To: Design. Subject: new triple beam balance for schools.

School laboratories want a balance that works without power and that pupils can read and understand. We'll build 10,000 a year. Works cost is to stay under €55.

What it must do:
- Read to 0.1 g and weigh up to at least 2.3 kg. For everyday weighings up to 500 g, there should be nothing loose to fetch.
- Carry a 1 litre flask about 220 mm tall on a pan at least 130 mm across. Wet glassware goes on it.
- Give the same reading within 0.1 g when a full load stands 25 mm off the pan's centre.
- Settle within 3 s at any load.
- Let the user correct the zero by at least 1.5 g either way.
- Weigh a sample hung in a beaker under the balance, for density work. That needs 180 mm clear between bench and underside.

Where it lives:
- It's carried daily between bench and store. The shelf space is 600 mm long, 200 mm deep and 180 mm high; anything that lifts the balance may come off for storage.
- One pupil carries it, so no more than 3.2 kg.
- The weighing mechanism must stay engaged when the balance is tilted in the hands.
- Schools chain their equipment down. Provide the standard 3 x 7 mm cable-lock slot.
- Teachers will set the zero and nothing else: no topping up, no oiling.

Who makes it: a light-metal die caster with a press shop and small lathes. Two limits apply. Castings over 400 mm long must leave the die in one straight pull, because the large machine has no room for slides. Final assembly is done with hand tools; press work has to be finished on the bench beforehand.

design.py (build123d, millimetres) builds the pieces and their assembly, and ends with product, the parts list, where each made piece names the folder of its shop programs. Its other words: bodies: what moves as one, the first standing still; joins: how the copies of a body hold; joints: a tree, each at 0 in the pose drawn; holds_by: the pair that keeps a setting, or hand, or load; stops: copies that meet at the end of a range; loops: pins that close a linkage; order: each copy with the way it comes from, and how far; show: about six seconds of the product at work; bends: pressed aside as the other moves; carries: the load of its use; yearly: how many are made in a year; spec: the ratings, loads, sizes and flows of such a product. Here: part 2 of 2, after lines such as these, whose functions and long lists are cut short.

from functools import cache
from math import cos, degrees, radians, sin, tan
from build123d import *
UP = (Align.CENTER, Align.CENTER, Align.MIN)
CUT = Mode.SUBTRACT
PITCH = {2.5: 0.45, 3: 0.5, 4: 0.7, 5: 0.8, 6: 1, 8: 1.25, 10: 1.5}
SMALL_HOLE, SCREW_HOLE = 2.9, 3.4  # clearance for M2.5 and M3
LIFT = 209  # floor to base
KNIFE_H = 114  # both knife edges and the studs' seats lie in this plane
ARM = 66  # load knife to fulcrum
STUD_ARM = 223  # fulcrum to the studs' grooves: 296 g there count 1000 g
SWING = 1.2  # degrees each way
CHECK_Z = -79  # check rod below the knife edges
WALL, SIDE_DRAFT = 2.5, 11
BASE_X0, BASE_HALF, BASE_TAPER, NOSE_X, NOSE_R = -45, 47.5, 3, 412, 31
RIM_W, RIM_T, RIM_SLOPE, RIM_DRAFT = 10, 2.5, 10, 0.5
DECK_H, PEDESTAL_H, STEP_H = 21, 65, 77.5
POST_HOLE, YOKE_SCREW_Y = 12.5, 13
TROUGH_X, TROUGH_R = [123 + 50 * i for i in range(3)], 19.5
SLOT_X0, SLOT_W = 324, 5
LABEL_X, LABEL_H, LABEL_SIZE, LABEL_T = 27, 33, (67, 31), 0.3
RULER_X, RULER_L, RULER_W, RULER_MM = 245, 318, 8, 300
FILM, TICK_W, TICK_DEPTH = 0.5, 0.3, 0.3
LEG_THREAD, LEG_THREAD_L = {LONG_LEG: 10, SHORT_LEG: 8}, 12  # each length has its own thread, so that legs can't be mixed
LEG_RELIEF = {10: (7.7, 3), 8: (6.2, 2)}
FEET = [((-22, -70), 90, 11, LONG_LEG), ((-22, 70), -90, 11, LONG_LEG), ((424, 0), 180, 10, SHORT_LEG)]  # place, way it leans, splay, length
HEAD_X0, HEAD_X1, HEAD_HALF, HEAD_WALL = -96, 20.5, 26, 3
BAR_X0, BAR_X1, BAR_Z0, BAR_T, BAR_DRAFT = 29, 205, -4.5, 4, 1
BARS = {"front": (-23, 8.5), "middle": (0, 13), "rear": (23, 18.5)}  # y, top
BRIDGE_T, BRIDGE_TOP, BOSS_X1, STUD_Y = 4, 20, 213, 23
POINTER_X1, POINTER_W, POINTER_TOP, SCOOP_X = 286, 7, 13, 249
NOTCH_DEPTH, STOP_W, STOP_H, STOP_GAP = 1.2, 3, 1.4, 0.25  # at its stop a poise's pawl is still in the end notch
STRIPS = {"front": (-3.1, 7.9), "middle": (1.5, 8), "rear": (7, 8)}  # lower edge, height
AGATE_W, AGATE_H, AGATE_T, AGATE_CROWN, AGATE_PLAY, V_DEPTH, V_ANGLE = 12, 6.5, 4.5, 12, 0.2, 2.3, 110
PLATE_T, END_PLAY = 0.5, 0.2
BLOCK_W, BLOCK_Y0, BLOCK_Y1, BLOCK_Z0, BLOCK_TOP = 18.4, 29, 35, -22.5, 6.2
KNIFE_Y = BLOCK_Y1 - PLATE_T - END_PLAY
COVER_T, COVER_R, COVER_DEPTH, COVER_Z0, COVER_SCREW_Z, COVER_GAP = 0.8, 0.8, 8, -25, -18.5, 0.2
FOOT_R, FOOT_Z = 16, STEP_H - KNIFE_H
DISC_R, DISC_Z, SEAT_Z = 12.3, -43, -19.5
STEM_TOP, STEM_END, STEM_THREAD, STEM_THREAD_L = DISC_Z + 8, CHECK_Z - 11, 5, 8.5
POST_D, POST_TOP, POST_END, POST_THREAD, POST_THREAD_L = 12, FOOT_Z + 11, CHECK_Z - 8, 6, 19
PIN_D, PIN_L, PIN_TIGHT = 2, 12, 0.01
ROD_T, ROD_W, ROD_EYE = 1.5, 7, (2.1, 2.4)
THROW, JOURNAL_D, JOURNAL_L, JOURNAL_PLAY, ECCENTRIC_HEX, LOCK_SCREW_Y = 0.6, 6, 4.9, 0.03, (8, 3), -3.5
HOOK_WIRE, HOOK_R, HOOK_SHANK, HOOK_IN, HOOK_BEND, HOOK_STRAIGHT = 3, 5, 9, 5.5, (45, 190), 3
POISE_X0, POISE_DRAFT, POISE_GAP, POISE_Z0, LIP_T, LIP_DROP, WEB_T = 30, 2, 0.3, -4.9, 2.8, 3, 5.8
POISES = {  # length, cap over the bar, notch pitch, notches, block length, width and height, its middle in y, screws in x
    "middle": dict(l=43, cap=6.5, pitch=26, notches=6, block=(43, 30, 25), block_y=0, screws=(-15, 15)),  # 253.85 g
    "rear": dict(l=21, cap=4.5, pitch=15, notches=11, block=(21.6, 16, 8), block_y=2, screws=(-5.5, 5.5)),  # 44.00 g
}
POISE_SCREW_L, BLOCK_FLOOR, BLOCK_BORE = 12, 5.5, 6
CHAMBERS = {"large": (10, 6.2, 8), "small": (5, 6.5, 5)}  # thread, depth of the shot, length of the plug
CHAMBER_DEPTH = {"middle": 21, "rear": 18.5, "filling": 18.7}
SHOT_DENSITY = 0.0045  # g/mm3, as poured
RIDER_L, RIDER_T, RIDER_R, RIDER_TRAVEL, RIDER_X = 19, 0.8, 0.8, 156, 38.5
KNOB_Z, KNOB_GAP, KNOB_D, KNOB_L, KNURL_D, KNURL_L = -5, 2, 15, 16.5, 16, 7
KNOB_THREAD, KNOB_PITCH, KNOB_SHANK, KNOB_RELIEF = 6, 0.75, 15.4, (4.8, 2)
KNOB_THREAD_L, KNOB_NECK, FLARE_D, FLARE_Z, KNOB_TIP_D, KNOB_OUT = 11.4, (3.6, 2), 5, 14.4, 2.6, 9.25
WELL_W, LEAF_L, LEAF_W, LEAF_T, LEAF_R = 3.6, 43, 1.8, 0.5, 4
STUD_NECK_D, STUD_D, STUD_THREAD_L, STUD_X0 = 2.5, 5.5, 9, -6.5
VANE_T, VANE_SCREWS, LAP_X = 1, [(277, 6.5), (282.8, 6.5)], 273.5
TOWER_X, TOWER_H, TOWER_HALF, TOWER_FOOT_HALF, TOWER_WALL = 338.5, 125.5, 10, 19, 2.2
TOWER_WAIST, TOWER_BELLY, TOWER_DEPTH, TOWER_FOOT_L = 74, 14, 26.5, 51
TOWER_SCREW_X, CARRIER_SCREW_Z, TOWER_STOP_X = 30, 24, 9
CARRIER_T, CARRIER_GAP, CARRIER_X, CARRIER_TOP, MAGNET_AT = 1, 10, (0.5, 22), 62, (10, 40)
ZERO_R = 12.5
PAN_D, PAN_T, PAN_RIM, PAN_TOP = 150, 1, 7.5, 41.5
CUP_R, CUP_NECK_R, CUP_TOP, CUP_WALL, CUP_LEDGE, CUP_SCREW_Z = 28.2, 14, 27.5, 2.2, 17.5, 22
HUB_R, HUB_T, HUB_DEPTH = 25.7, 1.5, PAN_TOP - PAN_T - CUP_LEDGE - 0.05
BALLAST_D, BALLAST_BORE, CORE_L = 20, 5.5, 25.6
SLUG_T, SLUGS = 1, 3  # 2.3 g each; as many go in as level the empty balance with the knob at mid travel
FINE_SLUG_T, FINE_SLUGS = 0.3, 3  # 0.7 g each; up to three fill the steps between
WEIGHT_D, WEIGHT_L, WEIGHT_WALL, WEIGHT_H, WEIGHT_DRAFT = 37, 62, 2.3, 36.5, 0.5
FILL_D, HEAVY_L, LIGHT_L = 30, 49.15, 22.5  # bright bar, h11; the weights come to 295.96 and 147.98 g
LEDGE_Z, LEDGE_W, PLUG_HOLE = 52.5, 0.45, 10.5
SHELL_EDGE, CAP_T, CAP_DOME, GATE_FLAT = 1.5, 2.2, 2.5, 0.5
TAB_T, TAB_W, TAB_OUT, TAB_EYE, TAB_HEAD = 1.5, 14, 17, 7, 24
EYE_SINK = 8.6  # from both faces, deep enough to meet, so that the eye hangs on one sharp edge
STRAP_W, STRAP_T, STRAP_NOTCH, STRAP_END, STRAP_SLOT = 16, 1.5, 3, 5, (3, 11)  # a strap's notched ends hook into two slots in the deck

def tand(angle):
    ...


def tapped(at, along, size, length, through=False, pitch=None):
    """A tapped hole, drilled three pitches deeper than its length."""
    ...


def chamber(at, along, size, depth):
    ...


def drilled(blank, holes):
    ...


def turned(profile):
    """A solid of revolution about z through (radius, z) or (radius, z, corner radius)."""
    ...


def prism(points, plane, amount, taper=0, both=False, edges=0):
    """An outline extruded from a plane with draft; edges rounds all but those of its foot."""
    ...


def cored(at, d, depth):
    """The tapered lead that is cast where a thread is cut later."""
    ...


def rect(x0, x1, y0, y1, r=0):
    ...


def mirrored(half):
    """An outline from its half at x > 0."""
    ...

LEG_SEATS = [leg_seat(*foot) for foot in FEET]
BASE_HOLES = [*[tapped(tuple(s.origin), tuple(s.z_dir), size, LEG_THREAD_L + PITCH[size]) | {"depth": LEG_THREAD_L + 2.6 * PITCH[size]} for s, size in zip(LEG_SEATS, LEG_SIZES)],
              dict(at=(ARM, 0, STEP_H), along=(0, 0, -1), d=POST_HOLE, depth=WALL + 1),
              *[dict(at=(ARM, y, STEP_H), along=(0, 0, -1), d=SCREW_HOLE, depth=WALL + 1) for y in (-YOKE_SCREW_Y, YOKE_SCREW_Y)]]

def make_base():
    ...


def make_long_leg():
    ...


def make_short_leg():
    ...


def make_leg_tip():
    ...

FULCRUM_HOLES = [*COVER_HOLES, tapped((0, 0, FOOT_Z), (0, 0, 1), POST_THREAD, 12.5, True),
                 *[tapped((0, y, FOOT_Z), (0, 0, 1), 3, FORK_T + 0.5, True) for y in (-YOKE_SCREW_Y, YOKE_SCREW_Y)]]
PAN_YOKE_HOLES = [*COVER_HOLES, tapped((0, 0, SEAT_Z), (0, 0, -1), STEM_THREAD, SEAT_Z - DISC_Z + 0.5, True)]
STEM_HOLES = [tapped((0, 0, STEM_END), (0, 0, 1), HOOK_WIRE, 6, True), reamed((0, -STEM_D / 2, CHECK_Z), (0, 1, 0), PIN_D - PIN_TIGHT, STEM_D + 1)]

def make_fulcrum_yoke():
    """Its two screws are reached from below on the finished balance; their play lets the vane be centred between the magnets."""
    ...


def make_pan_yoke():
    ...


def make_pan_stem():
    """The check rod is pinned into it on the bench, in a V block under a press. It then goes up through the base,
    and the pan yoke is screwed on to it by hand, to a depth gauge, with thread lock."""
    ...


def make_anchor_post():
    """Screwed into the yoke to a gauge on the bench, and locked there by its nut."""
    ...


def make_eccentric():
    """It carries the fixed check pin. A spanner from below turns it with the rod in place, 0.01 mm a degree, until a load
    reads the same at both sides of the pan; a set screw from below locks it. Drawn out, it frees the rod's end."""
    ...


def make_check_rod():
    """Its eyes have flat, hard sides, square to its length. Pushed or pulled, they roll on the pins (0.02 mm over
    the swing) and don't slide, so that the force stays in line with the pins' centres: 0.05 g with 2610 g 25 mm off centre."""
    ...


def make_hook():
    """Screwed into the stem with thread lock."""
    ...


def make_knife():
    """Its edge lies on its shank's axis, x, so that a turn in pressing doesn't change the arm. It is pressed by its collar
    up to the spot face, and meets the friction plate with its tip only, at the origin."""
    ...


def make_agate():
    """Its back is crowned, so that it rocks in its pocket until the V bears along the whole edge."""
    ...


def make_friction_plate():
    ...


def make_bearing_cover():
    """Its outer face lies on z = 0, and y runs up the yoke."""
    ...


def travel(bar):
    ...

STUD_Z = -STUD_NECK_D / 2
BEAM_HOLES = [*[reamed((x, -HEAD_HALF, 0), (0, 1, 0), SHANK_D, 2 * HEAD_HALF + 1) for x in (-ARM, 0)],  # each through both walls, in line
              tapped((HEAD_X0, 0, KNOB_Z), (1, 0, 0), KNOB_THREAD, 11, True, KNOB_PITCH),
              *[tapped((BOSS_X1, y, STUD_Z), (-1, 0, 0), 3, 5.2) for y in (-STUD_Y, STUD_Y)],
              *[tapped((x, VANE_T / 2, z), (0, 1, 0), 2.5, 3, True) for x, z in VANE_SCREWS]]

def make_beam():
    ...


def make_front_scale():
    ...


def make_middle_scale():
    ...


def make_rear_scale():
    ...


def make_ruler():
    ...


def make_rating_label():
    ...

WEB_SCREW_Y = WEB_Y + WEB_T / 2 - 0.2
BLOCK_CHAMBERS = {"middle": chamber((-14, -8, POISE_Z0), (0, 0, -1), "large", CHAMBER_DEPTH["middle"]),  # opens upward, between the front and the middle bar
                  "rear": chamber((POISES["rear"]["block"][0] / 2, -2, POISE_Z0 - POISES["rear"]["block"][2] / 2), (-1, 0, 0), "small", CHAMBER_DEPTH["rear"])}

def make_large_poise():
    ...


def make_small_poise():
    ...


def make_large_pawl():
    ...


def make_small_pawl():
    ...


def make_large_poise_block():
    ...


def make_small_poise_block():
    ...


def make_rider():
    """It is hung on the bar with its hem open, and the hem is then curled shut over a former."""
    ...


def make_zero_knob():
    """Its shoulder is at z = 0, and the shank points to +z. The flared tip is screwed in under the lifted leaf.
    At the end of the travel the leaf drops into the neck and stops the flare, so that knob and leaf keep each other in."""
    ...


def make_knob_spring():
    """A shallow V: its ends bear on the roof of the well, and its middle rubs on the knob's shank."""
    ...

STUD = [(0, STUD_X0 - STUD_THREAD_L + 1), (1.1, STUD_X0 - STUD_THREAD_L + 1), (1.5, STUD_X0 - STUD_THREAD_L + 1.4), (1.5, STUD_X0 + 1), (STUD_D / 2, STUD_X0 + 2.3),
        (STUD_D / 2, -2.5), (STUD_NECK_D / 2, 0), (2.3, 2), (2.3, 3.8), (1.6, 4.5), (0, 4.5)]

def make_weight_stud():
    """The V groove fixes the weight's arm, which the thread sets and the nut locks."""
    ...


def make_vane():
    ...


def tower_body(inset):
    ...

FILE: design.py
def pointer_tip(angle, z):
    return KNIFE_H - DECK_H + POINTER_X1 * sin(radians(angle)) + z * cos(radians(angle))


TOWER_HOLES = [tapped((TOWER_SCREW_X, 0, 0), (0, 0, 1), 4, 11, True), tapped((CARRIER_X[1], 0, CARRIER_SCREW_Z), (1, 0, 0), 3, 6)]

def tower_pin():
    return cored((TOWER_SCREW_X, 0, 0), 3.1, 8)


@cache
def tower_casting():
    low, high, rear = pointer_tip(-SWING, 0), pointer_tip(SWING, POINTER_TOP), Plane.YZ.offset(TOWER_FOOT_L)
    back = Plane.YZ.offset(TOWER_DEPTH)
    slope = (TOWER_DEPTH - (ARM + POINTER_X1 - TOWER_X)) * tand(1.5)
    with BuildPart() as room:
        add(tower_body(TOWER_WALL))
        add(prism(rect(-12, 12, high - slope, high + 2.8), back, TOWER_STOP_X - TOWER_DEPTH, 1.5), mode=CUT)  # upper stop
        add(prism(rect(1.2, 12, low - 2.8, low + slope), back, TOWER_STOP_X - TOWER_DEPTH, 1.5), mode=CUT)  # lower stop
        add(prism(rect(-4, 4, -2, 11.5, 1), rear, TOWER_SCREW_X - 4.5 - TOWER_FOOT_L, 1.5), mode=CUT)  # rib for the tower's screw
        with Locations(Plane((CARRIER_X[1], 0, CARRIER_SCREW_Z), z_dir=(1, 0, 0))):  # boss for the carrier
            Cone(3, 3.7, 27, align=UP, mode=CUT)
    with BuildPart() as tower:
        add(tower_body(0))
        add(room.part, mode=CUT)
        add(prism(rect(6, 22, 0.2 - SLOT_W / 2, SLOT_W / 2 - 0.2, 1.5), Plane.XY, -2, 3))  # key that runs in the base's slot
        add(tower_pin(), mode=CUT)
    return tower.part


def make_tower():
    return drilled(tower_casting(), TOWER_HOLES)


CARRIER_Z0 = TOWER_WALL + CARRIER_X[1] * tand(1)
CARRIER_EDGE = [(16.2, CARRIER_Z0), (16.2, 22), (14.3, 35), (8.8, 58)]


def make_magnet_carrier():
    """A steel channel that holds the magnets, north facing south, and closes their field; its flanges fill the tower's opening."""
    t, g, (x0, x1) = CARRIER_T, CARRIER_GAP / 2, CARRIER_X
    section = [(g + t, x1, 2 * t), (g + t, x0 + t, t), (TOWER_FOOT_HALF, x0 + t), (TOWER_FOOT_HALF, x0), (g, x0, 2 * t), (g, x1 - t, t)]
    with BuildPart() as carrier:
        add(prism([(x, y, *r) for y, x, *r in mirrored(section)], Plane.XY, CARRIER_TOP))
        add(prism(mirrored(CARRIER_EDGE), Plane.YZ, x1), mode=Mode.INTERSECT)
        with Locations(Plane((x1, 0, CARRIER_SCREW_Z), z_dir=(1, 0, 0))):
            Cylinder(SCREW_HOLE / 2, 3 * t, mode=CUT)
    return carrier.part


ZERO_LINES = [((0.5, 0), (3, 0)), *[((3.3, side * 0.5), (7.5, side * 9)) for side in (1, -1)]]


def make_zero_plate():
    with BuildPart() as plate:
        with BuildSketch():
            Circle(ZERO_R)
            split(bisect_by=Plane.YZ)
        extrude(amount=FILM)
        with BuildSketch(Plane.XY.offset(FILM)):
            for line in ZERO_LINES:
                SlotArc(Edge.make_line(*line), TICK_W)
        extrude(amount=-TICK_DEPTH, mode=CUT)
    return plate.part


# ---- Pan group


def cup_profile(inset):
    r, neck = CUP_R - inset, CUP_NECK_R - inset
    return [(0, SEAT_Z + inset), (neck - 0.3, SEAT_Z + inset, 0.8), (neck, 3 + inset * 0.4, 16 + inset), (r - 0.2, 15.3 + inset * 0.45, 1), (r, CUP_TOP), (0, CUP_TOP)]


CUP_HOLES = [dict(at=(CUP_R, 0, CUP_SCREW_Z), along=(-1, 0, 0), d=SCREW_HOLE, depth=CUP_WALL + 1)]


@cache
def cup_moulding():
    inside = cup_profile(CUP_WALL)
    r = CUP_R - CUP_WALL
    with BuildPart() as cup:
        add(turned(cup_profile(0)))
        add(turned([*inside[:3], (r - 1.9, CUP_LEDGE - 2.5), (r - 1.8, CUP_LEDGE), (r - 0.15, CUP_LEDGE), *inside[4:]]), mode=CUT)
        with Locations((0, 0, SEAT_Z)):
            Cylinder(BALLAST_BORE / 2, CUP_WALL, align=UP, mode=CUT)
    return cup.part


def make_cup():
    return drilled(cup_moulding(), CUP_HOLES)


def drawn_cup(r, depth, t):
    """A cup with its floor on top at z = 0."""
    return turned([(0, 0), (r, 0, 3 * t), (r, -depth), (r - t, -depth), (r - t, -t, 2 * t), (0, -t)])


def make_pan():
    return drawn_cup(PAN_D / 2, PAN_RIM, PAN_T)


HUB_TOP = PAN_TOP - PAN_T
HUB_HOLES = [tapped((HUB_R, 0, CUP_SCREW_Z - HUB_TOP), (-1, 0, 0), 3, HUB_T + 0.2, True)]


def make_pan_hub():
    return drilled(drawn_cup(HUB_R, HUB_DEPTH, HUB_T), HUB_HOLES)


def ring(d, bore, length):
    with BuildPart() as part:
        Cylinder(d / 2, length, align=UP)
        if bore:
            Hole(bore / 2)
    return part.part


def make_ballast_core():
    return ring(BALLAST_D, BALLAST_BORE, CORE_L)


def make_ballast_slug():
    return ring(BALLAST_D, BALLAST_BORE, SLUG_T)


def make_fine_slug():
    return ring(BALLAST_D, BALLAST_BORE, FINE_SLUG_T)


# ---- Attachment weights

SHELL_BORE = WEIGHT_D / 2 - WEIGHT_WALL
TAB_SHOULDER = WEIGHT_L - CAP_T
TAB = mirrored([(TAB_HEAD / 2, LEDGE_Z, 1), (TAB_HEAD / 2, TAB_SHOULDER, 1), (TAB_W / 2, TAB_SHOULDER, 0.8), (TAB_W / 2, WEIGHT_L + TAB_OUT, TAB_W / 2 - 0.5)])
TAB_EYE_Z = WEIGHT_L + TAB_OUT - TAB_W / 2


SHELL_HOLES = [dict(at=(0, 0, 0), along=(0, 0, 1), d=PLUG_HOLE, depth=WEIGHT_WALL + 1)]
FILL_CHAMBER = chamber((0, 0, 0), (0, 0, 1), "large", CHAMBER_DEPTH["filling"])


def shell_moulding():
    """The cap seats on the ledge, clear of the filling."""
    r, lean = WEIGHT_D / 2, tand(WEIGHT_DRAFT)
    seat = SHELL_BORE - 2 * lean * (WEIGHT_L - LEDGE_Z)
    floor = seat - LEDGE_W - lean * (LEDGE_Z - WEIGHT_WALL)
    return turned([(0, 0), (r - lean * WEIGHT_L, 0, 3), (r, WEIGHT_L, SHELL_EDGE), (SHELL_BORE, WEIGHT_L), (seat, LEDGE_Z), (seat - LEDGE_W, LEDGE_Z), (floor, WEIGHT_WALL, 0.15), (0, WEIGHT_WALL)])


def make_weight_shell():
    return drilled(shell_moulding(), SHELL_HOLES)


def make_weight_cap():
    r, top, under = SHELL_BORE - 0.1, WEIGHT_L, WEIGHT_L - CAP_T
    lean = (top - LEDGE_Z) * tand(2 * WEIGHT_DRAFT)
    with BuildPart() as cap:
        add(turned([(0, top + CAP_DOME), (4, top + CAP_DOME, 6), (10.5, top, 2), (r, top), (r - lean, LEDGE_Z), (r - CAP_T + 0.25, LEDGE_Z), (r - CAP_T, under),
                    (10, under, 2), (3.6, under + CAP_DOME, 4), (0, under + CAP_DOME)]))
        with Locations((0, 0, top)):
            Box(TAB_W + 1, TAB_T + 0.2, 4 * CAP_DOME, mode=CUT)
        split(bisect_by=Plane((0, GATE_FLAT - r, top), z_dir=(0, 1, tand(2 * WEIGHT_DRAFT))))  # flat for the gate's scar
    return cap.part


def make_weight_tab():
    with BuildPart() as tab:
        add(prism(TAB, Plane.XY, TAB_T))
        add(Pos(0, TAB_EYE_Z) * turned([(0, 0), (EYE_SINK / 2, 0), ((EYE_SINK - TAB_T) / 2, TAB_T / 2), (EYE_SINK / 2, TAB_T), (0, TAB_T)]), mode=CUT)
    return tab.part


def make_heavy_filling():
    return drilled(ring(FILL_D, 0, HEAVY_L), [FILL_CHAMBER])


def make_light_filling():
    return drilled(ring(FILL_D, 0, LIGHT_L), [FILL_CHAMBER])


STRAP_R = WEIGHT_D / 2 - (WEIGHT_L - STRAP_W) / 2 * tand(WEIGHT_DRAFT) + 0.05  # the weight's radius under the strap


def make_weight_strap():
    """Stamped flat, and drawn here as it lies stretched over a parked weight; heights count from the base's underside."""
    r, out, top, under = STRAP_R, STRAP_R + STRAP_T, WEIGHT_H - WEIGHT_D / 2 + 2 * STRAP_R, DECK_H - WALL
    with BuildPart() as strap:
        add(prism(mirrored([(r, top, r - 0.01), (r, under - STRAP_END), (out, under - STRAP_END), (out, top + STRAP_T, out - 0.01)]), Plane.XZ, STRAP_W / 2, both=True))
        with Locations(*[(0, side * STRAP_W / 2, under) for side in (-1, 1)]):
            Box(3 * out, 2 * STRAP_NOTCH, WALL + 0.2, align=UP, mode=CUT)
    return strap.part


# ---- Standard parts


def make_screw(size, length):
    """ISO 7045 pan head screw."""
    d, h = {2.5: (5, 2.1), 3: (5.6, 2.4), 4: (8, 3.1), 5: (9.5, 3.7)}[size]
    with BuildPart() as screw:
        add(turned([(0, -length), (size / 2, -length), (size / 2, 0), (d / 2, 0), (d / 2, h, 0.55 * h), (0, h)]))
        with BuildSketch(Plane.XY.offset(h)):
            Rectangle(size, size / 5)
            Rectangle(size / 5, size)
        extrude(amount=-0.6 * h, mode=CUT)
    return screw.part


def make_nut(size, flats, height):
    """ISO 4032 nut."""
    with BuildPart() as nut:
        with BuildSketch():
            RegularPolygon(flats / 2, 6, major_radius=False)
            Circle(size / 2, mode=CUT)
        extrude(amount=height)
    return nut.part


def make_set_screw(size, length):
    """ISO 4026 set screw."""
    with BuildPart() as screw:
        add(turned([(0, 0), (size / 2, 0), (size / 2, min(0.12 * size, 0.6) - length), (size / 2 - min(0.12 * size, 0.6), -length), (0, -length)]))
        with BuildSketch():
            RegularPolygon(size / 4, 6, major_radius=False)
        extrude(amount=-0.4 * length, mode=CUT)
    return screw.part


def make_dowel():
    """ISO 8734 hardened pin."""
    r = PIN_D / 2
    return turned([(0, 0), (r - 0.1, 0), (r, 0.35), (r, PIN_L - 0.35), (r - 0.1, PIN_L), (0, PIN_L)])


def make_shot(size):
    """Steel shot as it lies in a chamber, from the plug's tip to the drill's point."""
    thread, depth, _ = CHAMBERS[size]
    r = (thread - PITCH[thread]) / 2
    return turned([(0, 0), (r, 0), (r, depth), (0, depth + r / tand(59))])


BASE = Pos(0, 0, LIFT)

LOAD = Pos(0, 0, LIFT + KNIFE_H)
FULCRUM = Pos(ARM, 0, LIFT + KNIFE_H)
TOWER = Pos(TOWER_X, 0, LIFT + DECK_H)
FACING = Rot(90, 0, 0)  # stands a flat piece up, its face to the front
SIDES = [Rot(0, 0, 0), Rot(0, 0, 180)]  # front, rear
BEARINGS = [(FULCRUM, 0), (LOAD, 180)]  # place, turn of the V
LARGE, SMALL = [FULCRUM * Pos(POISE_X0 + POISES[bar]["l"] / 2, BARS[bar][0], 0) for bar in POISES]
WEIGHTS = [BASE * Location((x, 0, WEIGHT_H), (90 - WEIGHT_DRAFT, 0, 0)) * Pos(0, -WEIGHT_L / 2 * tand(WEIGHT_DRAFT), -WEIGHT_L / 2) for x in TROUGH_X]
BALLAST_Z = SEAT_Z + CUP_WALL


def on_bar(bar):
    z = STRIPS[bar][0]
    return FULCRUM * Location((0, BARS[bar][0] - BAR_T / 2 + (z - BAR_Z0) * tand(BAR_DRAFT), z), (90 - BAR_DRAFT, 0, 0))


ECCENTRIC = FULCRUM * Location((THROW, -POST_D / 2, CHECK_Z), (-90, 0, 0))


def in_chamber(hole, size):
    """The places of a chamber's shot and plug."""
    _, shot, plug = CHAMBERS[size]
    level = Plane(hole["at"], z_dir=hole["along"]).offset(hole["depth"] - shot).location
    return level, level * Location((0, 0, -plug), (180, 0, 0))


LARGE_CHAMBERS = [[at * place for place in in_chamber(hole, "large")] for at, hole in [(LARGE, BLOCK_CHAMBERS["middle"]), *[(at * Pos(0, 0, WEIGHT_WALL), FILL_CHAMBER) for at in WEIGHTS]]]
SMALL_SHOT, SMALL_PLUG = [SMALL * place for place in in_chamber(BLOCK_CHAMBERS["rear"], "small")]

if __name__ == "__main__":
    knife, agate, plate, cover, pin = make_knife(), make_agate(), make_friction_plate(), make_bearing_cover(), make_dowel()
    long_leg, tip, stud, slug = make_long_leg(), make_leg_tip(), make_weight_stud(), make_ballast_slug()
    fine_slug, strap = make_fine_slug(), make_weight_strap()
    shell, cap, tab, heavy = make_weight_shell(), make_weight_cap(), make_weight_tab(), make_heavy_filling()
    poise_screw, cover_screw, vane_screw, nut, magnet = make_screw(3, POISE_SCREW_L), make_screw(2.5, 5), make_screw(2.5, 4), make_nut(3, 5.5, 2.4), ring(12, 0, 3)
    yoke_screw, washer, shot, plug = make_screw(3, 8), ring(7, 3.2, 0.5), make_shot("large"), make_set_screw(10, 8)
    rim = BASE * Pos(NOSE_X, 0, RIM_T) * Rot(0, 0, BASE_TAPER) * Location((RULER_X - NOSE_X, RIM_T * tand(RIM_DRAFT) - NOSE_R - RIM_W, 0), (RIM_SLOPE, 0, 0))
    assembly = Compound(children=[
        BASE * make_base(),  # Base-1
        *[BASE * seat.location * long_leg for seat in LEG_SEATS[:2]],  # Long leg
        BASE * LEG_SEATS[2].location * make_short_leg(),  # Short leg-1
        *[BASE * seat.location * Pos(0, 0, -foot[-1]) * tip for seat, foot in zip(LEG_SEATS, FEET)],  # Leg tip
        rim * Pos(0, 0.6, 0) * make_ruler(),  # Ruler-1
        BASE * Location((LABEL_X, LABEL_H * tand(SIDE_DRAFT) - BASE_HALF, LABEL_H), (90 - SIDE_DRAFT, 0, 0)) * make_rating_label(),  # Rating label-1
        FULCRUM * make_fulcrum_yoke(),  # Fulcrum yoke-1
        FULCRUM * make_anchor_post(),  # Anchor post-1
        FULCRUM * Pos(0, 0, FOOT_Z - 5.2) * make_nut(6, 10, 5.2),  # Post nut-1
        *[FULCRUM * Pos(0, y, FOOT_Z - WALL - 0.5) * washer for y in (-YOKE_SCREW_Y, YOKE_SCREW_Y)],  # Yoke washer
        *[FULCRUM * Location((0, y, FOOT_Z - WALL - 0.5), (180, 0, 0)) * yoke_screw for y in (-YOKE_SCREW_Y, YOKE_SCREW_Y)],  # Yoke screw
        ECCENTRIC * make_eccentric(),  # Eccentric-1
        FULCRUM * Location((THROW, LOCK_SCREW_Y, CHECK_Z - (JOURNAL_D - JOURNAL_PLAY) / 2 - 6), (180, 0, 0)) * make_set_screw(3, 6),  # Lock screw-1
        LOAD * make_pan_yoke(),  # Pan yoke-1
        LOAD * Pos(ARM / 2, ROD_T / 2, CHECK_Z - (ROD_EYE[1] - PIN_D) / 2) * FACING * make_check_rod(),  # Check rod-1
        ECCENTRIC * Pos(-THROW, 0, -ECCENTRIC_HEX[1]) * pin,  # Check pin-1
        LOAD * Location((0, -PIN_L / 2, CHECK_Z), (-90, 0, 0)) * pin,  # Check pin-2
        LOAD * make_pan_stem(),  # Pan stem-1
        LOAD * Pos(0, 0, STEM_END + HOOK_IN) * FACING * make_hook(),  # Hook-1
        *[at * side * Rot(0, turn, 0) * Pos(0, AGATE_T + PLATE_T - BLOCK_Y1, 0) * FACING * agate for at, turn in BEARINGS for side in SIDES],  # Agate bearing
        *[at * side * Rot(0, turn, 0) * Pos(0, PLATE_T - BLOCK_Y1, 0) * FACING * plate for at, turn in BEARINGS for side in SIDES],  # Friction plate
        *[at * side * Location((0, BLOCK_Y1 + COVER_T, 0), (90, 0, 0)) * cover for at, _ in BEARINGS for side in SIDES[::-1]],  # Bearing cover
        *[at * side * Pos(0, -BLOCK_Y1 - COVER_T, COVER_SCREW_Z) * FACING * cover_screw for at, _ in BEARINGS for side in SIDES],  # Cover screw
        FULCRUM * make_beam(),  # Beam-1
        *[at * side * Rot(0, turn, 0) * Pos(0, -KNIFE_Y, 0) * Rot(0, 0, -90) * FACING * knife for at, turn in BEARINGS for side in SIDES],  # Knife
        on_bar("front") * make_front_scale(),  # Front scale-1
        on_bar("middle") * make_middle_scale(),  # Middle scale-1
        on_bar("rear") * make_rear_scale(),  # Rear scale-1
        LARGE * make_large_poise(),  # Large poise-1
        LARGE * make_large_poise_block(),  # Large poise block-1
        SMALL * make_small_poise(),  # Small poise-1
        SMALL * make_small_poise_block(),  # Small poise block-1
        LARGE * make_large_pawl(),  # Large pawl-1
        SMALL * make_small_pawl(),  # Small pawl-1
        *[at * shot for at, _ in LARGE_CHAMBERS],  # Large shot
        *[at * plug for _, at in LARGE_CHAMBERS],  # Large plug
        SMALL_SHOT * make_shot("small"),  # Small shot-1
        SMALL_PLUG * make_set_screw(5, 5),  # Small plug-1
        *[at * Location((x, WEB_SCREW_Y, POISE_Z0 - BLOCK_FLOOR), (180, 0, 0)) * poise_screw for at, bar in zip((LARGE, SMALL), POISES) for x in POISES[bar]["screws"]],  # Poise screw
        FULCRUM * Pos(RIDER_X, BARS["front"][0], 0) * make_rider(),  # Rider-1
        FULCRUM * Location((HEAD_X0 - KNOB_GAP, 0, KNOB_Z), (0, 90, 0)) * make_zero_knob(),  # Zero knob-1
        FULCRUM * Pos(HEAD_X0 + HEAD_WALL + WELL_W / 2, 0, KNOB_Z + KNOB_THREAD / 2) * Plane.YZ.location * make_knob_spring(),  # Knob spring-1
        *[FULCRUM * Location((STUD_ARM, y, STUD_Z), (0, 90, 0)) * stud for y in (-STUD_Y, STUD_Y)],  # Weight stud
        *[FULCRUM * Location((BOSS_X1, y, STUD_Z), (0, 90, 0)) * nut for y in (-STUD_Y, STUD_Y)],  # Stud nut
        FULCRUM * Pos(0, VANE_T / 2, 0) * FACING * make_vane(),  # Vane-1
        *[FULCRUM * Pos(x, -VANE_T / 2, z) * FACING * vane_screw for x, z in VANE_SCREWS],  # Vane screw
        TOWER * make_tower(),  # Tower-1
        TOWER * make_magnet_carrier(),  # Magnet carrier-1
        *[TOWER * Location((MAGNET_AT[0], side * CARRIER_GAP / 2, MAGNET_AT[1]), (side * 90, 0, 0)) * magnet for side in (-1, 1)],  # Magnet
        TOWER * Location((CARRIER_X[1] - CARRIER_T, 0, CARRIER_SCREW_Z), (0, -90, 0)) * make_screw(3, 6),  # Carrier screw-1
        TOWER * Pos(TOWER_SCREW_X, 0, -WALL - 0.8) * ring(9, 4.3, 0.8),  # Tower washer-1
        TOWER * Location((TOWER_SCREW_X, 0, -WALL - 0.8), (180, 0, 0)) * make_screw(4, 12),  # Tower screw-1
        TOWER * Pos(0, -TOWER_HALF, pointer_tip(0, POINTER_TOP / 2)) * Rot(0, 0, 1) * FACING * make_zero_plate(),  # Zero plate-1
        LOAD * make_cup(),  # Cup-1
        LOAD * Pos(0, 0, BALLAST_Z) * make_ballast_core(),  # Ballast core-1
        *[LOAD * Pos(0, 0, BALLAST_Z + CORE_L + i * SLUG_T) * slug for i in range(SLUGS)],  # Ballast slug
        *[LOAD * Pos(0, 0, BALLAST_Z + CORE_L + SLUGS * SLUG_T + i * FINE_SLUG_T) * fine_slug for i in range(FINE_SLUGS)],  # Fine slug
        LOAD * Pos(0, 0, BALLAST_Z + CORE_L + SLUGS * SLUG_T + FINE_SLUGS * FINE_SLUG_T) * make_screw(5, 40),  # Cup screw-1
        LOAD * Pos(0, 0, HUB_TOP) * make_pan_hub(),  # Pan hub-1
        LOAD * Pos(0, 0, PAN_TOP) * make_pan(),  # Pan-1
        LOAD * Location((CUP_R - 0.1, 0, CUP_SCREW_Z), (0, 90, 0)) * make_screw(3, 8),  # Hub screw-1
        *[at * shell for at in WEIGHTS],  # Weight shell
        *[at * cap for at in WEIGHTS],  # Weight cap
        *[at * Pos(0, TAB_T / 2, 0) * FACING * tab for at in WEIGHTS],  # Weight tab
        *[at * Pos(0, 0, WEIGHT_WALL) * heavy for at in WEIGHTS[:2]],  # Heavy filling
        WEIGHTS[2] * Pos(0, 0, WEIGHT_WALL) * make_light_filling(),  # Light filling-1
        *[BASE * Pos(x, 0, 0) * strap for x in TROUGH_X],  # Weight strap
    ])

BLUE, BLACK, STEEL = "#4a8bd0 paint", "#26262b paint", "stainless steel"
MADE = {  # material, finish
    "Base": ("aluminium A380", BLUE),
    "Long leg": ("aluminium 6061-T6", "#1c1c20 paint"),
    "Short leg": ("aluminium 6061-T6", "#1c1c20 paint"),
    "Leg tip": ("rubber", "black rubber"),
    "Ruler": ("PC", "white plastic"),
    "Rating label": ("PC", "white plastic"),
    "Fulcrum yoke": ("zinc", "chrome"),
    "Anchor post": ("free-cutting steel 11SMnPb30", "zinc steel"),
    "Pan yoke": ("zinc", "chrome"),
    "Pan stem": ("steel C45", "nickel"),
    "Check rod": ("stainless steel 420", STEEL),
    "Hook": ("stainless steel 304", STEEL),
    "Friction plate": ("stainless spring steel 301", STEEL),
    "Bearing cover": ("stainless steel 304", STEEL),
    "Beam": ("aluminium A380", BLACK),
    "Knife": ("tool steel O1", "steel"),
    "Front scale": ("PC", "white plastic"),
    "Middle scale": ("PC", "white plastic"),
    "Rear scale": ("PC", "white plastic"),
    "Large poise": ("zinc", BLUE),
    "Large poise block": ("free-cutting steel 11SMnPb30", BLUE),
    "Small poise": ("zinc", BLUE),
    "Small poise block": ("free-cutting steel 11SMnPb30", BLUE),
    "Rider": ("nickel silver", "nickel"),
    "Zero knob": ("brass C360", "chrome"),
    "Knob spring": ("stainless spring steel 301", STEEL),
    "Weight stud": ("brass C360", "nickel"),
    "Vane": ("aluminium 6061-T6", "aluminium"),
    "Tower": ("aluminium A380", BLUE),
    "Magnet carrier": ("steel DC01", "zinc steel"),
    "Zero plate": ("PC", "white plastic"),
    "Cup": ("ABS", "#2462ac plastic"),
    "Ballast core": ("free-cutting steel 11SMnPb30", "zinc steel"),
    "Ballast slug": ("galvanised steel DX51D", "zinc steel"),
    "Fine slug": ("galvanised steel DX51D", "zinc steel"),
    "Pan hub": ("stainless steel 304", STEEL),
    "Pan": ("stainless steel 304", STEEL),
    "Weight shell": ("ABS", "#202023 plastic"),
    "Weight cap": ("ABS", "#202023 plastic"),
    "Weight tab": ("stainless steel 304", STEEL),
    "Weight strap": ("rubber", "black rubber"),
    "Heavy filling": ("free-cutting steel 11SMnPb30", "zinc steel"),
    "Light filling": ("free-cutting steel 11SMnPb30", "zinc steel"),
    "Eccentric": ("free-cutting steel 11SMnPb30", "zinc steel"),
    "Large pawl": ("stainless spring steel 301", STEEL),
    "Small pawl": ("stainless spring steel 301", STEEL),
}
BOUGHT = {"Yoke washer": "ISO7089 M3", "Yoke screw": "ISO7045 M3x8", "Post nut": "ISO4032 M6", "Lock screw": "ISO4026 M3x6", "Cover screw": "ISO7045 M2.5x5",
          "Poise screw": "ISO7045 M3x12", "Stud nut": "ISO4032 M3", "Vane screw": "ISO7045 M2.5x4", "Magnet": "MAGNET 12x3", "Carrier screw": "ISO7045 M3x6",
          "Tower washer": "ISO7089 M4", "Tower screw": "ISO7045 M4x12", "Cup screw": "ISO7045 M5x40", "Hub screw": "ISO7045 M3x8",
          "Large plug": "ISO4026 M10x8", "Small plug": "ISO4026 M5x5"}
PIECES = {name: {"folder": name.lower().replace(" ", "_"), "material": material, "finish": finish} for name, (material, finish) in MADE.items()}
PIECES |= {name: {"bought": kind} for name, kind in BOUGHT.items()}
PIECES["Agate bearing"] = {"bought": "self-aligning agate V bearing 12 x 6.5 x 4.5", "material": "agate", "finish": "#b9b4ac plastic", "grams": 0.8}
PIECES["Check pin"] = {"bought": "hardened dowel pin ISO 8734 2 x 12", "material": "bearing steel 100Cr6", "finish": "steel", "grams": 0.3}
for size in CHAMBERS:
    PIECES[f"{size.title()} shot"] = {"bought": "stainless steel shot 1 mm", "material": "stainless steel 304", "finish": STEEL, "grams": round(make_shot(size).volume * SHOT_DENSITY, 2)}
for name in ("Rider", "Knob spring", "Large pawl", "Small pawl", "Weight strap"):
    PIECES[name]["flexible"] = True
for name in ("Rider", "Large poise", "Small poise"):
    PIECES[name]["set"] = True
for name, holes in {"Base": BASE_HOLES, "Fulcrum yoke": FULCRUM_HOLES, "Pan yoke": PAN_YOKE_HOLES, "Pan stem": STEM_HOLES, "Beam": BEAM_HOLES}.items():
    PIECES[name]["threads"] = [{"male": False, "d": h["tap"], "pitch": h.get("pitch", PITCH[h["tap"]]), "from": h["at"], "to": Vector(h["at"]) + Vector(h["along"]) * h["tap_depth"]}
                               for h in holes if "tap" in h]

for name, d, pitch, start, run in [*[(name, size, 0, (0, 0, LEG_THREAD_L), (0, 0, LEG_RELIEF[size][1] - LEG_THREAD_L)) for name, size in zip(("Long leg", "Short leg"), LEG_THREAD.values())],
                                   ("Anchor post", POST_THREAD, 0, (0, 0, POST_TOP), (0, 0, -POST_THREAD_L)), ("Pan stem", STEM_THREAD, 0, (0, 0, STEM_TOP), (0, 0, -STEM_THREAD_L)),
                                   ("Hook", HOOK_WIRE, 0, (0, 0, 0), (0, -HOOK_IN - 1, 0)), ("Weight stud", 3, 0, (0, 0, STUD[0][1]), (0, 0, STUD_THREAD_L - 1)),
                                   ("Zero knob", KNOB_THREAD, KNOB_PITCH, (0, 0, KNOB_THREAD_L), (0, 0, KNOB_RELIEF[1] - KNOB_THREAD_L))]:
    PIECES[name].setdefault("threads", []).append({"male": True, "d": d, "pitch": pitch or PITCH[d], "from": start, "to": Vector(start) + Vector(run)})


def copies(name, count):
    return [f"{name}-{i + 1}" for i in range(count)]


def put(names, way=(0, 0, 1), travel=30, **more):
    return {"put": [names] if isinstance(names, str) else names, "from": list(way), "travel": travel, **more}


FRONT, REAR, ABOVE, BELOW, RIGHT = (0, -1, 0), (0, 1, 0), (0, 0, 1), (0, 0, -1), (1, 0, 0)
EDGE_H = LIFT + KNIFE_H
FILLINGS = ["Heavy filling-1", "Heavy filling-2", "Light filling-1"]
PAN_BEARINGS = [f"{name}-{i}" for name in ("Agate bearing", "Friction plate", "Bearing cover", "Cover screw") for i in (3, 4)]


def poise_joint(size, bar):
    y, top = BARS[bar]
    return {"name": f"{size} poise", "type": "slide", "on": "beam", "moves": f"{size} poise", "at": [ARM + POISE_X0, y, EDGE_H + top], "axis": [1, 0, 0],
            "range": [-STOP_GAP, travel(bar) + STOP_GAP], "holds_by": [f"{size.title()} pawl-1", "Beam-1"]}


def trim_steps(size, i, way):
    return [put(f"{size} {name}-{i}", way, 25) for name in ("shot", "plug")]


def bearing_steps(first):
    return [put(f"{name}-{first + i}", ABOVE if name == "Bearing cover" else way, 35)
            for name in ("Agate bearing", "Friction plate", "Bearing cover", "Cover screw") for i, way in enumerate((FRONT, REAR))]

def weight_steps(i, filling):
    way = WEIGHTS[0].z_axis.direction
    cap = {"group": f"cap {i}", "steps": [{"put": [f"Weight cap-{i}"]}, put(f"Weight tab-{i}", -way)]}
    return [{"group": f"weight {i}", "steps": [{"put": [f"Weight shell-{i}"]}, put(filling, way, 70), cap, put(f"@cap {i}", way), *trim_steps("Large", i + 1, -way)]},
            {"put": [f"@weight {i}"], "path": [[0, 0, 8], [0, -100, 0]]},
            {"put": [f"Weight strap-{i}"], "path": [[0, 0, 12], [0, 100, 0]]}]  # its ends are folded to pass the slots


product = {
    "name": "Triple beam balance",
    "yearly": 10000,
    "pieces": PIECES,
    "bodies": {
        "frame": ["Base-1"],
        "beam": ["Beam-1", *copies("Knife", 4), "Front scale-1", "Middle scale-1", "Rear scale-1", "Knob spring-1", *copies("Weight stud", 2), *copies("Stud nut", 2), "Vane-1", *copies("Vane screw", 2)],
        "pan": ["Pan yoke-1", "Pan stem-1", *PAN_BEARINGS, "Check pin-2", "Hook-1", "Cup-1", "Ballast core-1", *copies("Ballast slug", SLUGS), *copies("Fine slug", FINE_SLUGS), "Cup screw-1", "Pan hub-1", "Pan-1", "Hub screw-1"],
        "check rod": ["Check rod-1"],
        "large poise": ["Large poise-1", "Large poise block-1", "Large pawl-1", "Poise screw-1", "Poise screw-2", "Large shot-1", "Large plug-1"],
        "small poise": ["Small poise-1", "Small poise block-1", "Small pawl-1", "Poise screw-3", "Poise screw-4", "Small shot-1", "Small plug-1"],
        "rider": ["Rider-1"],
        "knob": ["Zero knob-1"],
    },
    "joins": [  # pan stem and hook also have thread lock, which is not listed
        *[[tip, leg, "press"] for tip, leg in zip(copies("Leg tip", 3), ["Long leg-1", "Long leg-2", "Short leg-1"])],
        ["Ruler-1", "Base-1", "glue"], ["Rating label-1", "Base-1", "glue"], ["Zero plate-1", "Tower-1", "glue"],  # self-adhesive film, as are the scales
        *[[f"{bar.title()} scale-1", "Beam-1", "glue"] for bar in BARS],
        *[[knife, "Beam-1", "press"] for knife in copies("Knife", 4)],
        ["Check pin-1", "Eccentric-1", "press"], ["Check pin-2", "Pan stem-1", "press"],
        ["Large poise-1", "Large pawl-1", "stake"], ["Small poise-1", "Small pawl-1", "stake"],
        *[[magnet, "Magnet carrier-1", "glue"] for magnet in copies("Magnet", 2)],
        ["Pan-1", "Pan hub-1", "weld"],
        *[[f"Weight cap-{i}", f"Weight {other}-{i}", "glue"] for i in (1, 2, 3) for other in ("shell", "tab")],
        *[[filling, shell, "glue"] for filling, shell in zip(FILLINGS, copies("Weight shell", 3))],
        *[[shell, "Base-1", "rests"] for shell in copies("Weight shell", 3)],  # parked; above 610 g they are lifted out and swing on the studs
    ],
    "joints": [
        {"name": "beam", "type": "hinge", "on": "frame", "moves": "beam", "at": [ARM, 0, EDGE_H], "axis": [0, -1, 0], "range": [-SWING, SWING], "holds_by": "load"},
        {"name": "pan", "type": "hinge", "on": "beam", "moves": "pan", "at": [0, 0, EDGE_H], "axis": [0, -1, 0]},
        {"name": "check rod", "type": "hinge", "on": "frame", "moves": "check rod", "at": [ARM, 0, EDGE_H + CHECK_Z], "axis": [0, -1, 0]},
        poise_joint("large", "middle"), poise_joint("small", "rear"),
        {"name": "rider", "type": "slide", "on": "beam", "moves": "rider", "at": [ARM + RIDER_X, BARS["front"][0], EDGE_H], "axis": [1, 0, 0],
         "range": [BAR_X0 - RIDER_X + RIDER_L / 2, BAR_X1 - RIDER_X - RIDER_L / 2], "holds_by": ["Rider-1", "Beam-1"]},
        {"name": "zero", "type": "screw", "on": "beam", "moves": "knob", "at": [ARM + HEAD_X0, 0, EDGE_H + KNOB_Z], "axis": [1, 0, 0], "pitch": KNOB_PITCH,
         "range": [-360 * (KNOB_OUT - KNOB_GAP) / KNOB_PITCH, 360 * KNOB_GAP / KNOB_PITCH], "holds_by": ["Knob spring-1", "Zero knob-1"]},
    ],
    "loops": [{"between": ["check rod", "pan"], "at": [0, 0, EDGE_H + CHECK_Z], "axis": [0, -1, 0]}],
    "bends": [["Large pawl-1", "Beam-1"], ["Small pawl-1", "Beam-1"]],
    "stops": [{"joint": "beam", "at": side * SWING, "between": ["Beam-1", "Tower-1"]} for side in (-1, 1)],
    "order": [  # the settings, made last: vane, eccentric, the poises' shot, ballast slugs, studs, the weights' shot
        {"put": ["Base-1"]},
        {"group": "yoke", "steps": [{"put": ["Fulcrum yoke-1"]}, {"group": "post", "steps": [{"put": ["Anchor post-1"]}, put("Post nut-1")]}, put("@post", BELOW)]},
        put("@yoke", travel=60), put(copies("Yoke washer", 2), BELOW, 80), put(copies("Yoke screw", 2), BELOW, 80),
        {"group": "stem", "steps": [{"put": ["Pan stem-1"]}, put("Check rod-1", RIGHT, 15), put("Check pin-2", FRONT, 15)]},
        put("@stem", BELOW, 90),
        {"group": "eccentric", "steps": [{"put": ["Eccentric-1"]}, put("Check pin-1", REAR, 15)]},
        {"put": ["@eccentric"], "path": [[0, -12, 0], [0, 0, -60]]},
        put("Pan yoke-1"),
        {"group": "beam", "steps": [
            {"put": ["Beam-1"]},
            put(["Knife-1", "Knife-3"], FRONT), put(["Knife-2", "Knife-4"], REAR),
            *[{"put": [f"{bar.title()} scale-1"], "path": [[0, -3, 0], [0, 0, 30]]} for bar in BARS],
            {"put": ["Rider-1"], "path": [[0, 0, 3.3], [0, 11, 0], [0, 0, 30]]},
            *[step for i, size in enumerate(("Large", "Small")) for step in (
                {"group": size, "steps": [{"put": [f"{size} pawl-1"]}, put(f"{size} poise-1")]}, put(f"@{size}", travel=40),
                put(f"{size} poise block-1", BELOW), put([f"Poise screw-{2 * i + 1}", f"Poise screw-{2 * i + 2}"], BELOW, 40))],
            put("Knob spring-1", BELOW), put("Zero knob-1", (-1, 0, 0)),
            *[step for i in (1, 2) for step in (
                {"group": f"stud {i}", "steps": [{"put": [f"Weight stud-{i}"]}, put(f"Stud nut-{i}", (-1, 0, 0), 12)]}, put(f"@stud {i}", RIGHT, 15))],
            put("Vane-1", FRONT), put(copies("Vane screw", 2), FRONT)]},
        put("@beam", travel=130),
        *bearing_steps(1), *bearing_steps(3),
        {"group": "tower", "steps": [
            {"put": ["Tower-1"]},
            {"group": "magnets", "steps": [{"put": ["Magnet carrier-1"]}, *[{"put": [f"Magnet-{i}"], "path": [[0, side, 0], [-30, 0, 0]]} for i, side in ((1, 0.5), (2, -0.5))]]},
            put("@magnets", (-1, 0, 0)), put("Carrier screw-1", (-1, 0, 0), 35), put("Zero plate-1", FRONT)]},
        {"put": ["@tower"], "path": [[0, 0, 2.5], [43, 0, 0]]},
        put("Tower washer-1", BELOW), put("Tower screw-1", BELOW),
        put("Lock screw-1", BELOW), put("Hook-1", BELOW),
        put("Cup-1", travel=50), put("Ballast core-1", travel=60), *[put(slug) for slug in copies("Ballast slug", SLUGS) + copies("Fine slug", FINE_SLUGS)], put("Cup screw-1", travel=70),
        {"group": "pan", "steps": [{"put": ["Pan-1"]}, put("Pan hub-1", BELOW)]},
        put("@pan"), put("Hub screw-1", RIGHT, 8),
        *[{"put": [name], "path": [[0, 0, rise], [0, -3.5, 0], [0, 0, 30]]} for name, rise in (("Large shot-1", 24.5), ("Large plug-1", 16))],  # from above, past the poise's lip
        *trim_steps("Small", 1, RIGHT),
        put("Ruler-1", travel=5), put("Rating label-1", FRONT),
        *[step for leg, tip, seat in zip(["Long leg-1", "Long leg-2", "Short leg-1"], copies("Leg tip", 3), LEG_SEATS)
          for step in (put(leg, -seat.z_dir, 70), put(tip, -seat.z_dir, 15))],
        *[step for i, filling in enumerate(FILLINGS, 1) for step in weight_steps(i, filling)],
    ],
    "show": [
        {"move": {"beam": SWING}, "seconds": 0.6},
        {"move": {"large poise": 4 * POISES["middle"]["pitch"]}, "seconds": 1.2},
        {"move": {"beam": -SWING}, "seconds": 0.4},
        {"move": {"large poise": 3 * POISES["middle"]["pitch"], "beam": SWING}, "seconds": 0.7},
        {"move": {"small poise": 7 * POISES["rear"]["pitch"]}, "seconds": 1.2},
        {"move": {"rider": 100, "beam": -0.4}, "seconds": 1.3},
        {"move": {"rider": 93, "beam": 0}, "seconds": 0.7},
    ],
    "carries": [{"on": ["Pan-1"], "newtons": 26}],
    "spec": {"size": [528, 152, None], "grams": 2870, "loads": [{"on": stud, "newtons": 4.4, "way": BELOW} for stud in copies("Weight stud", 2)]},
}
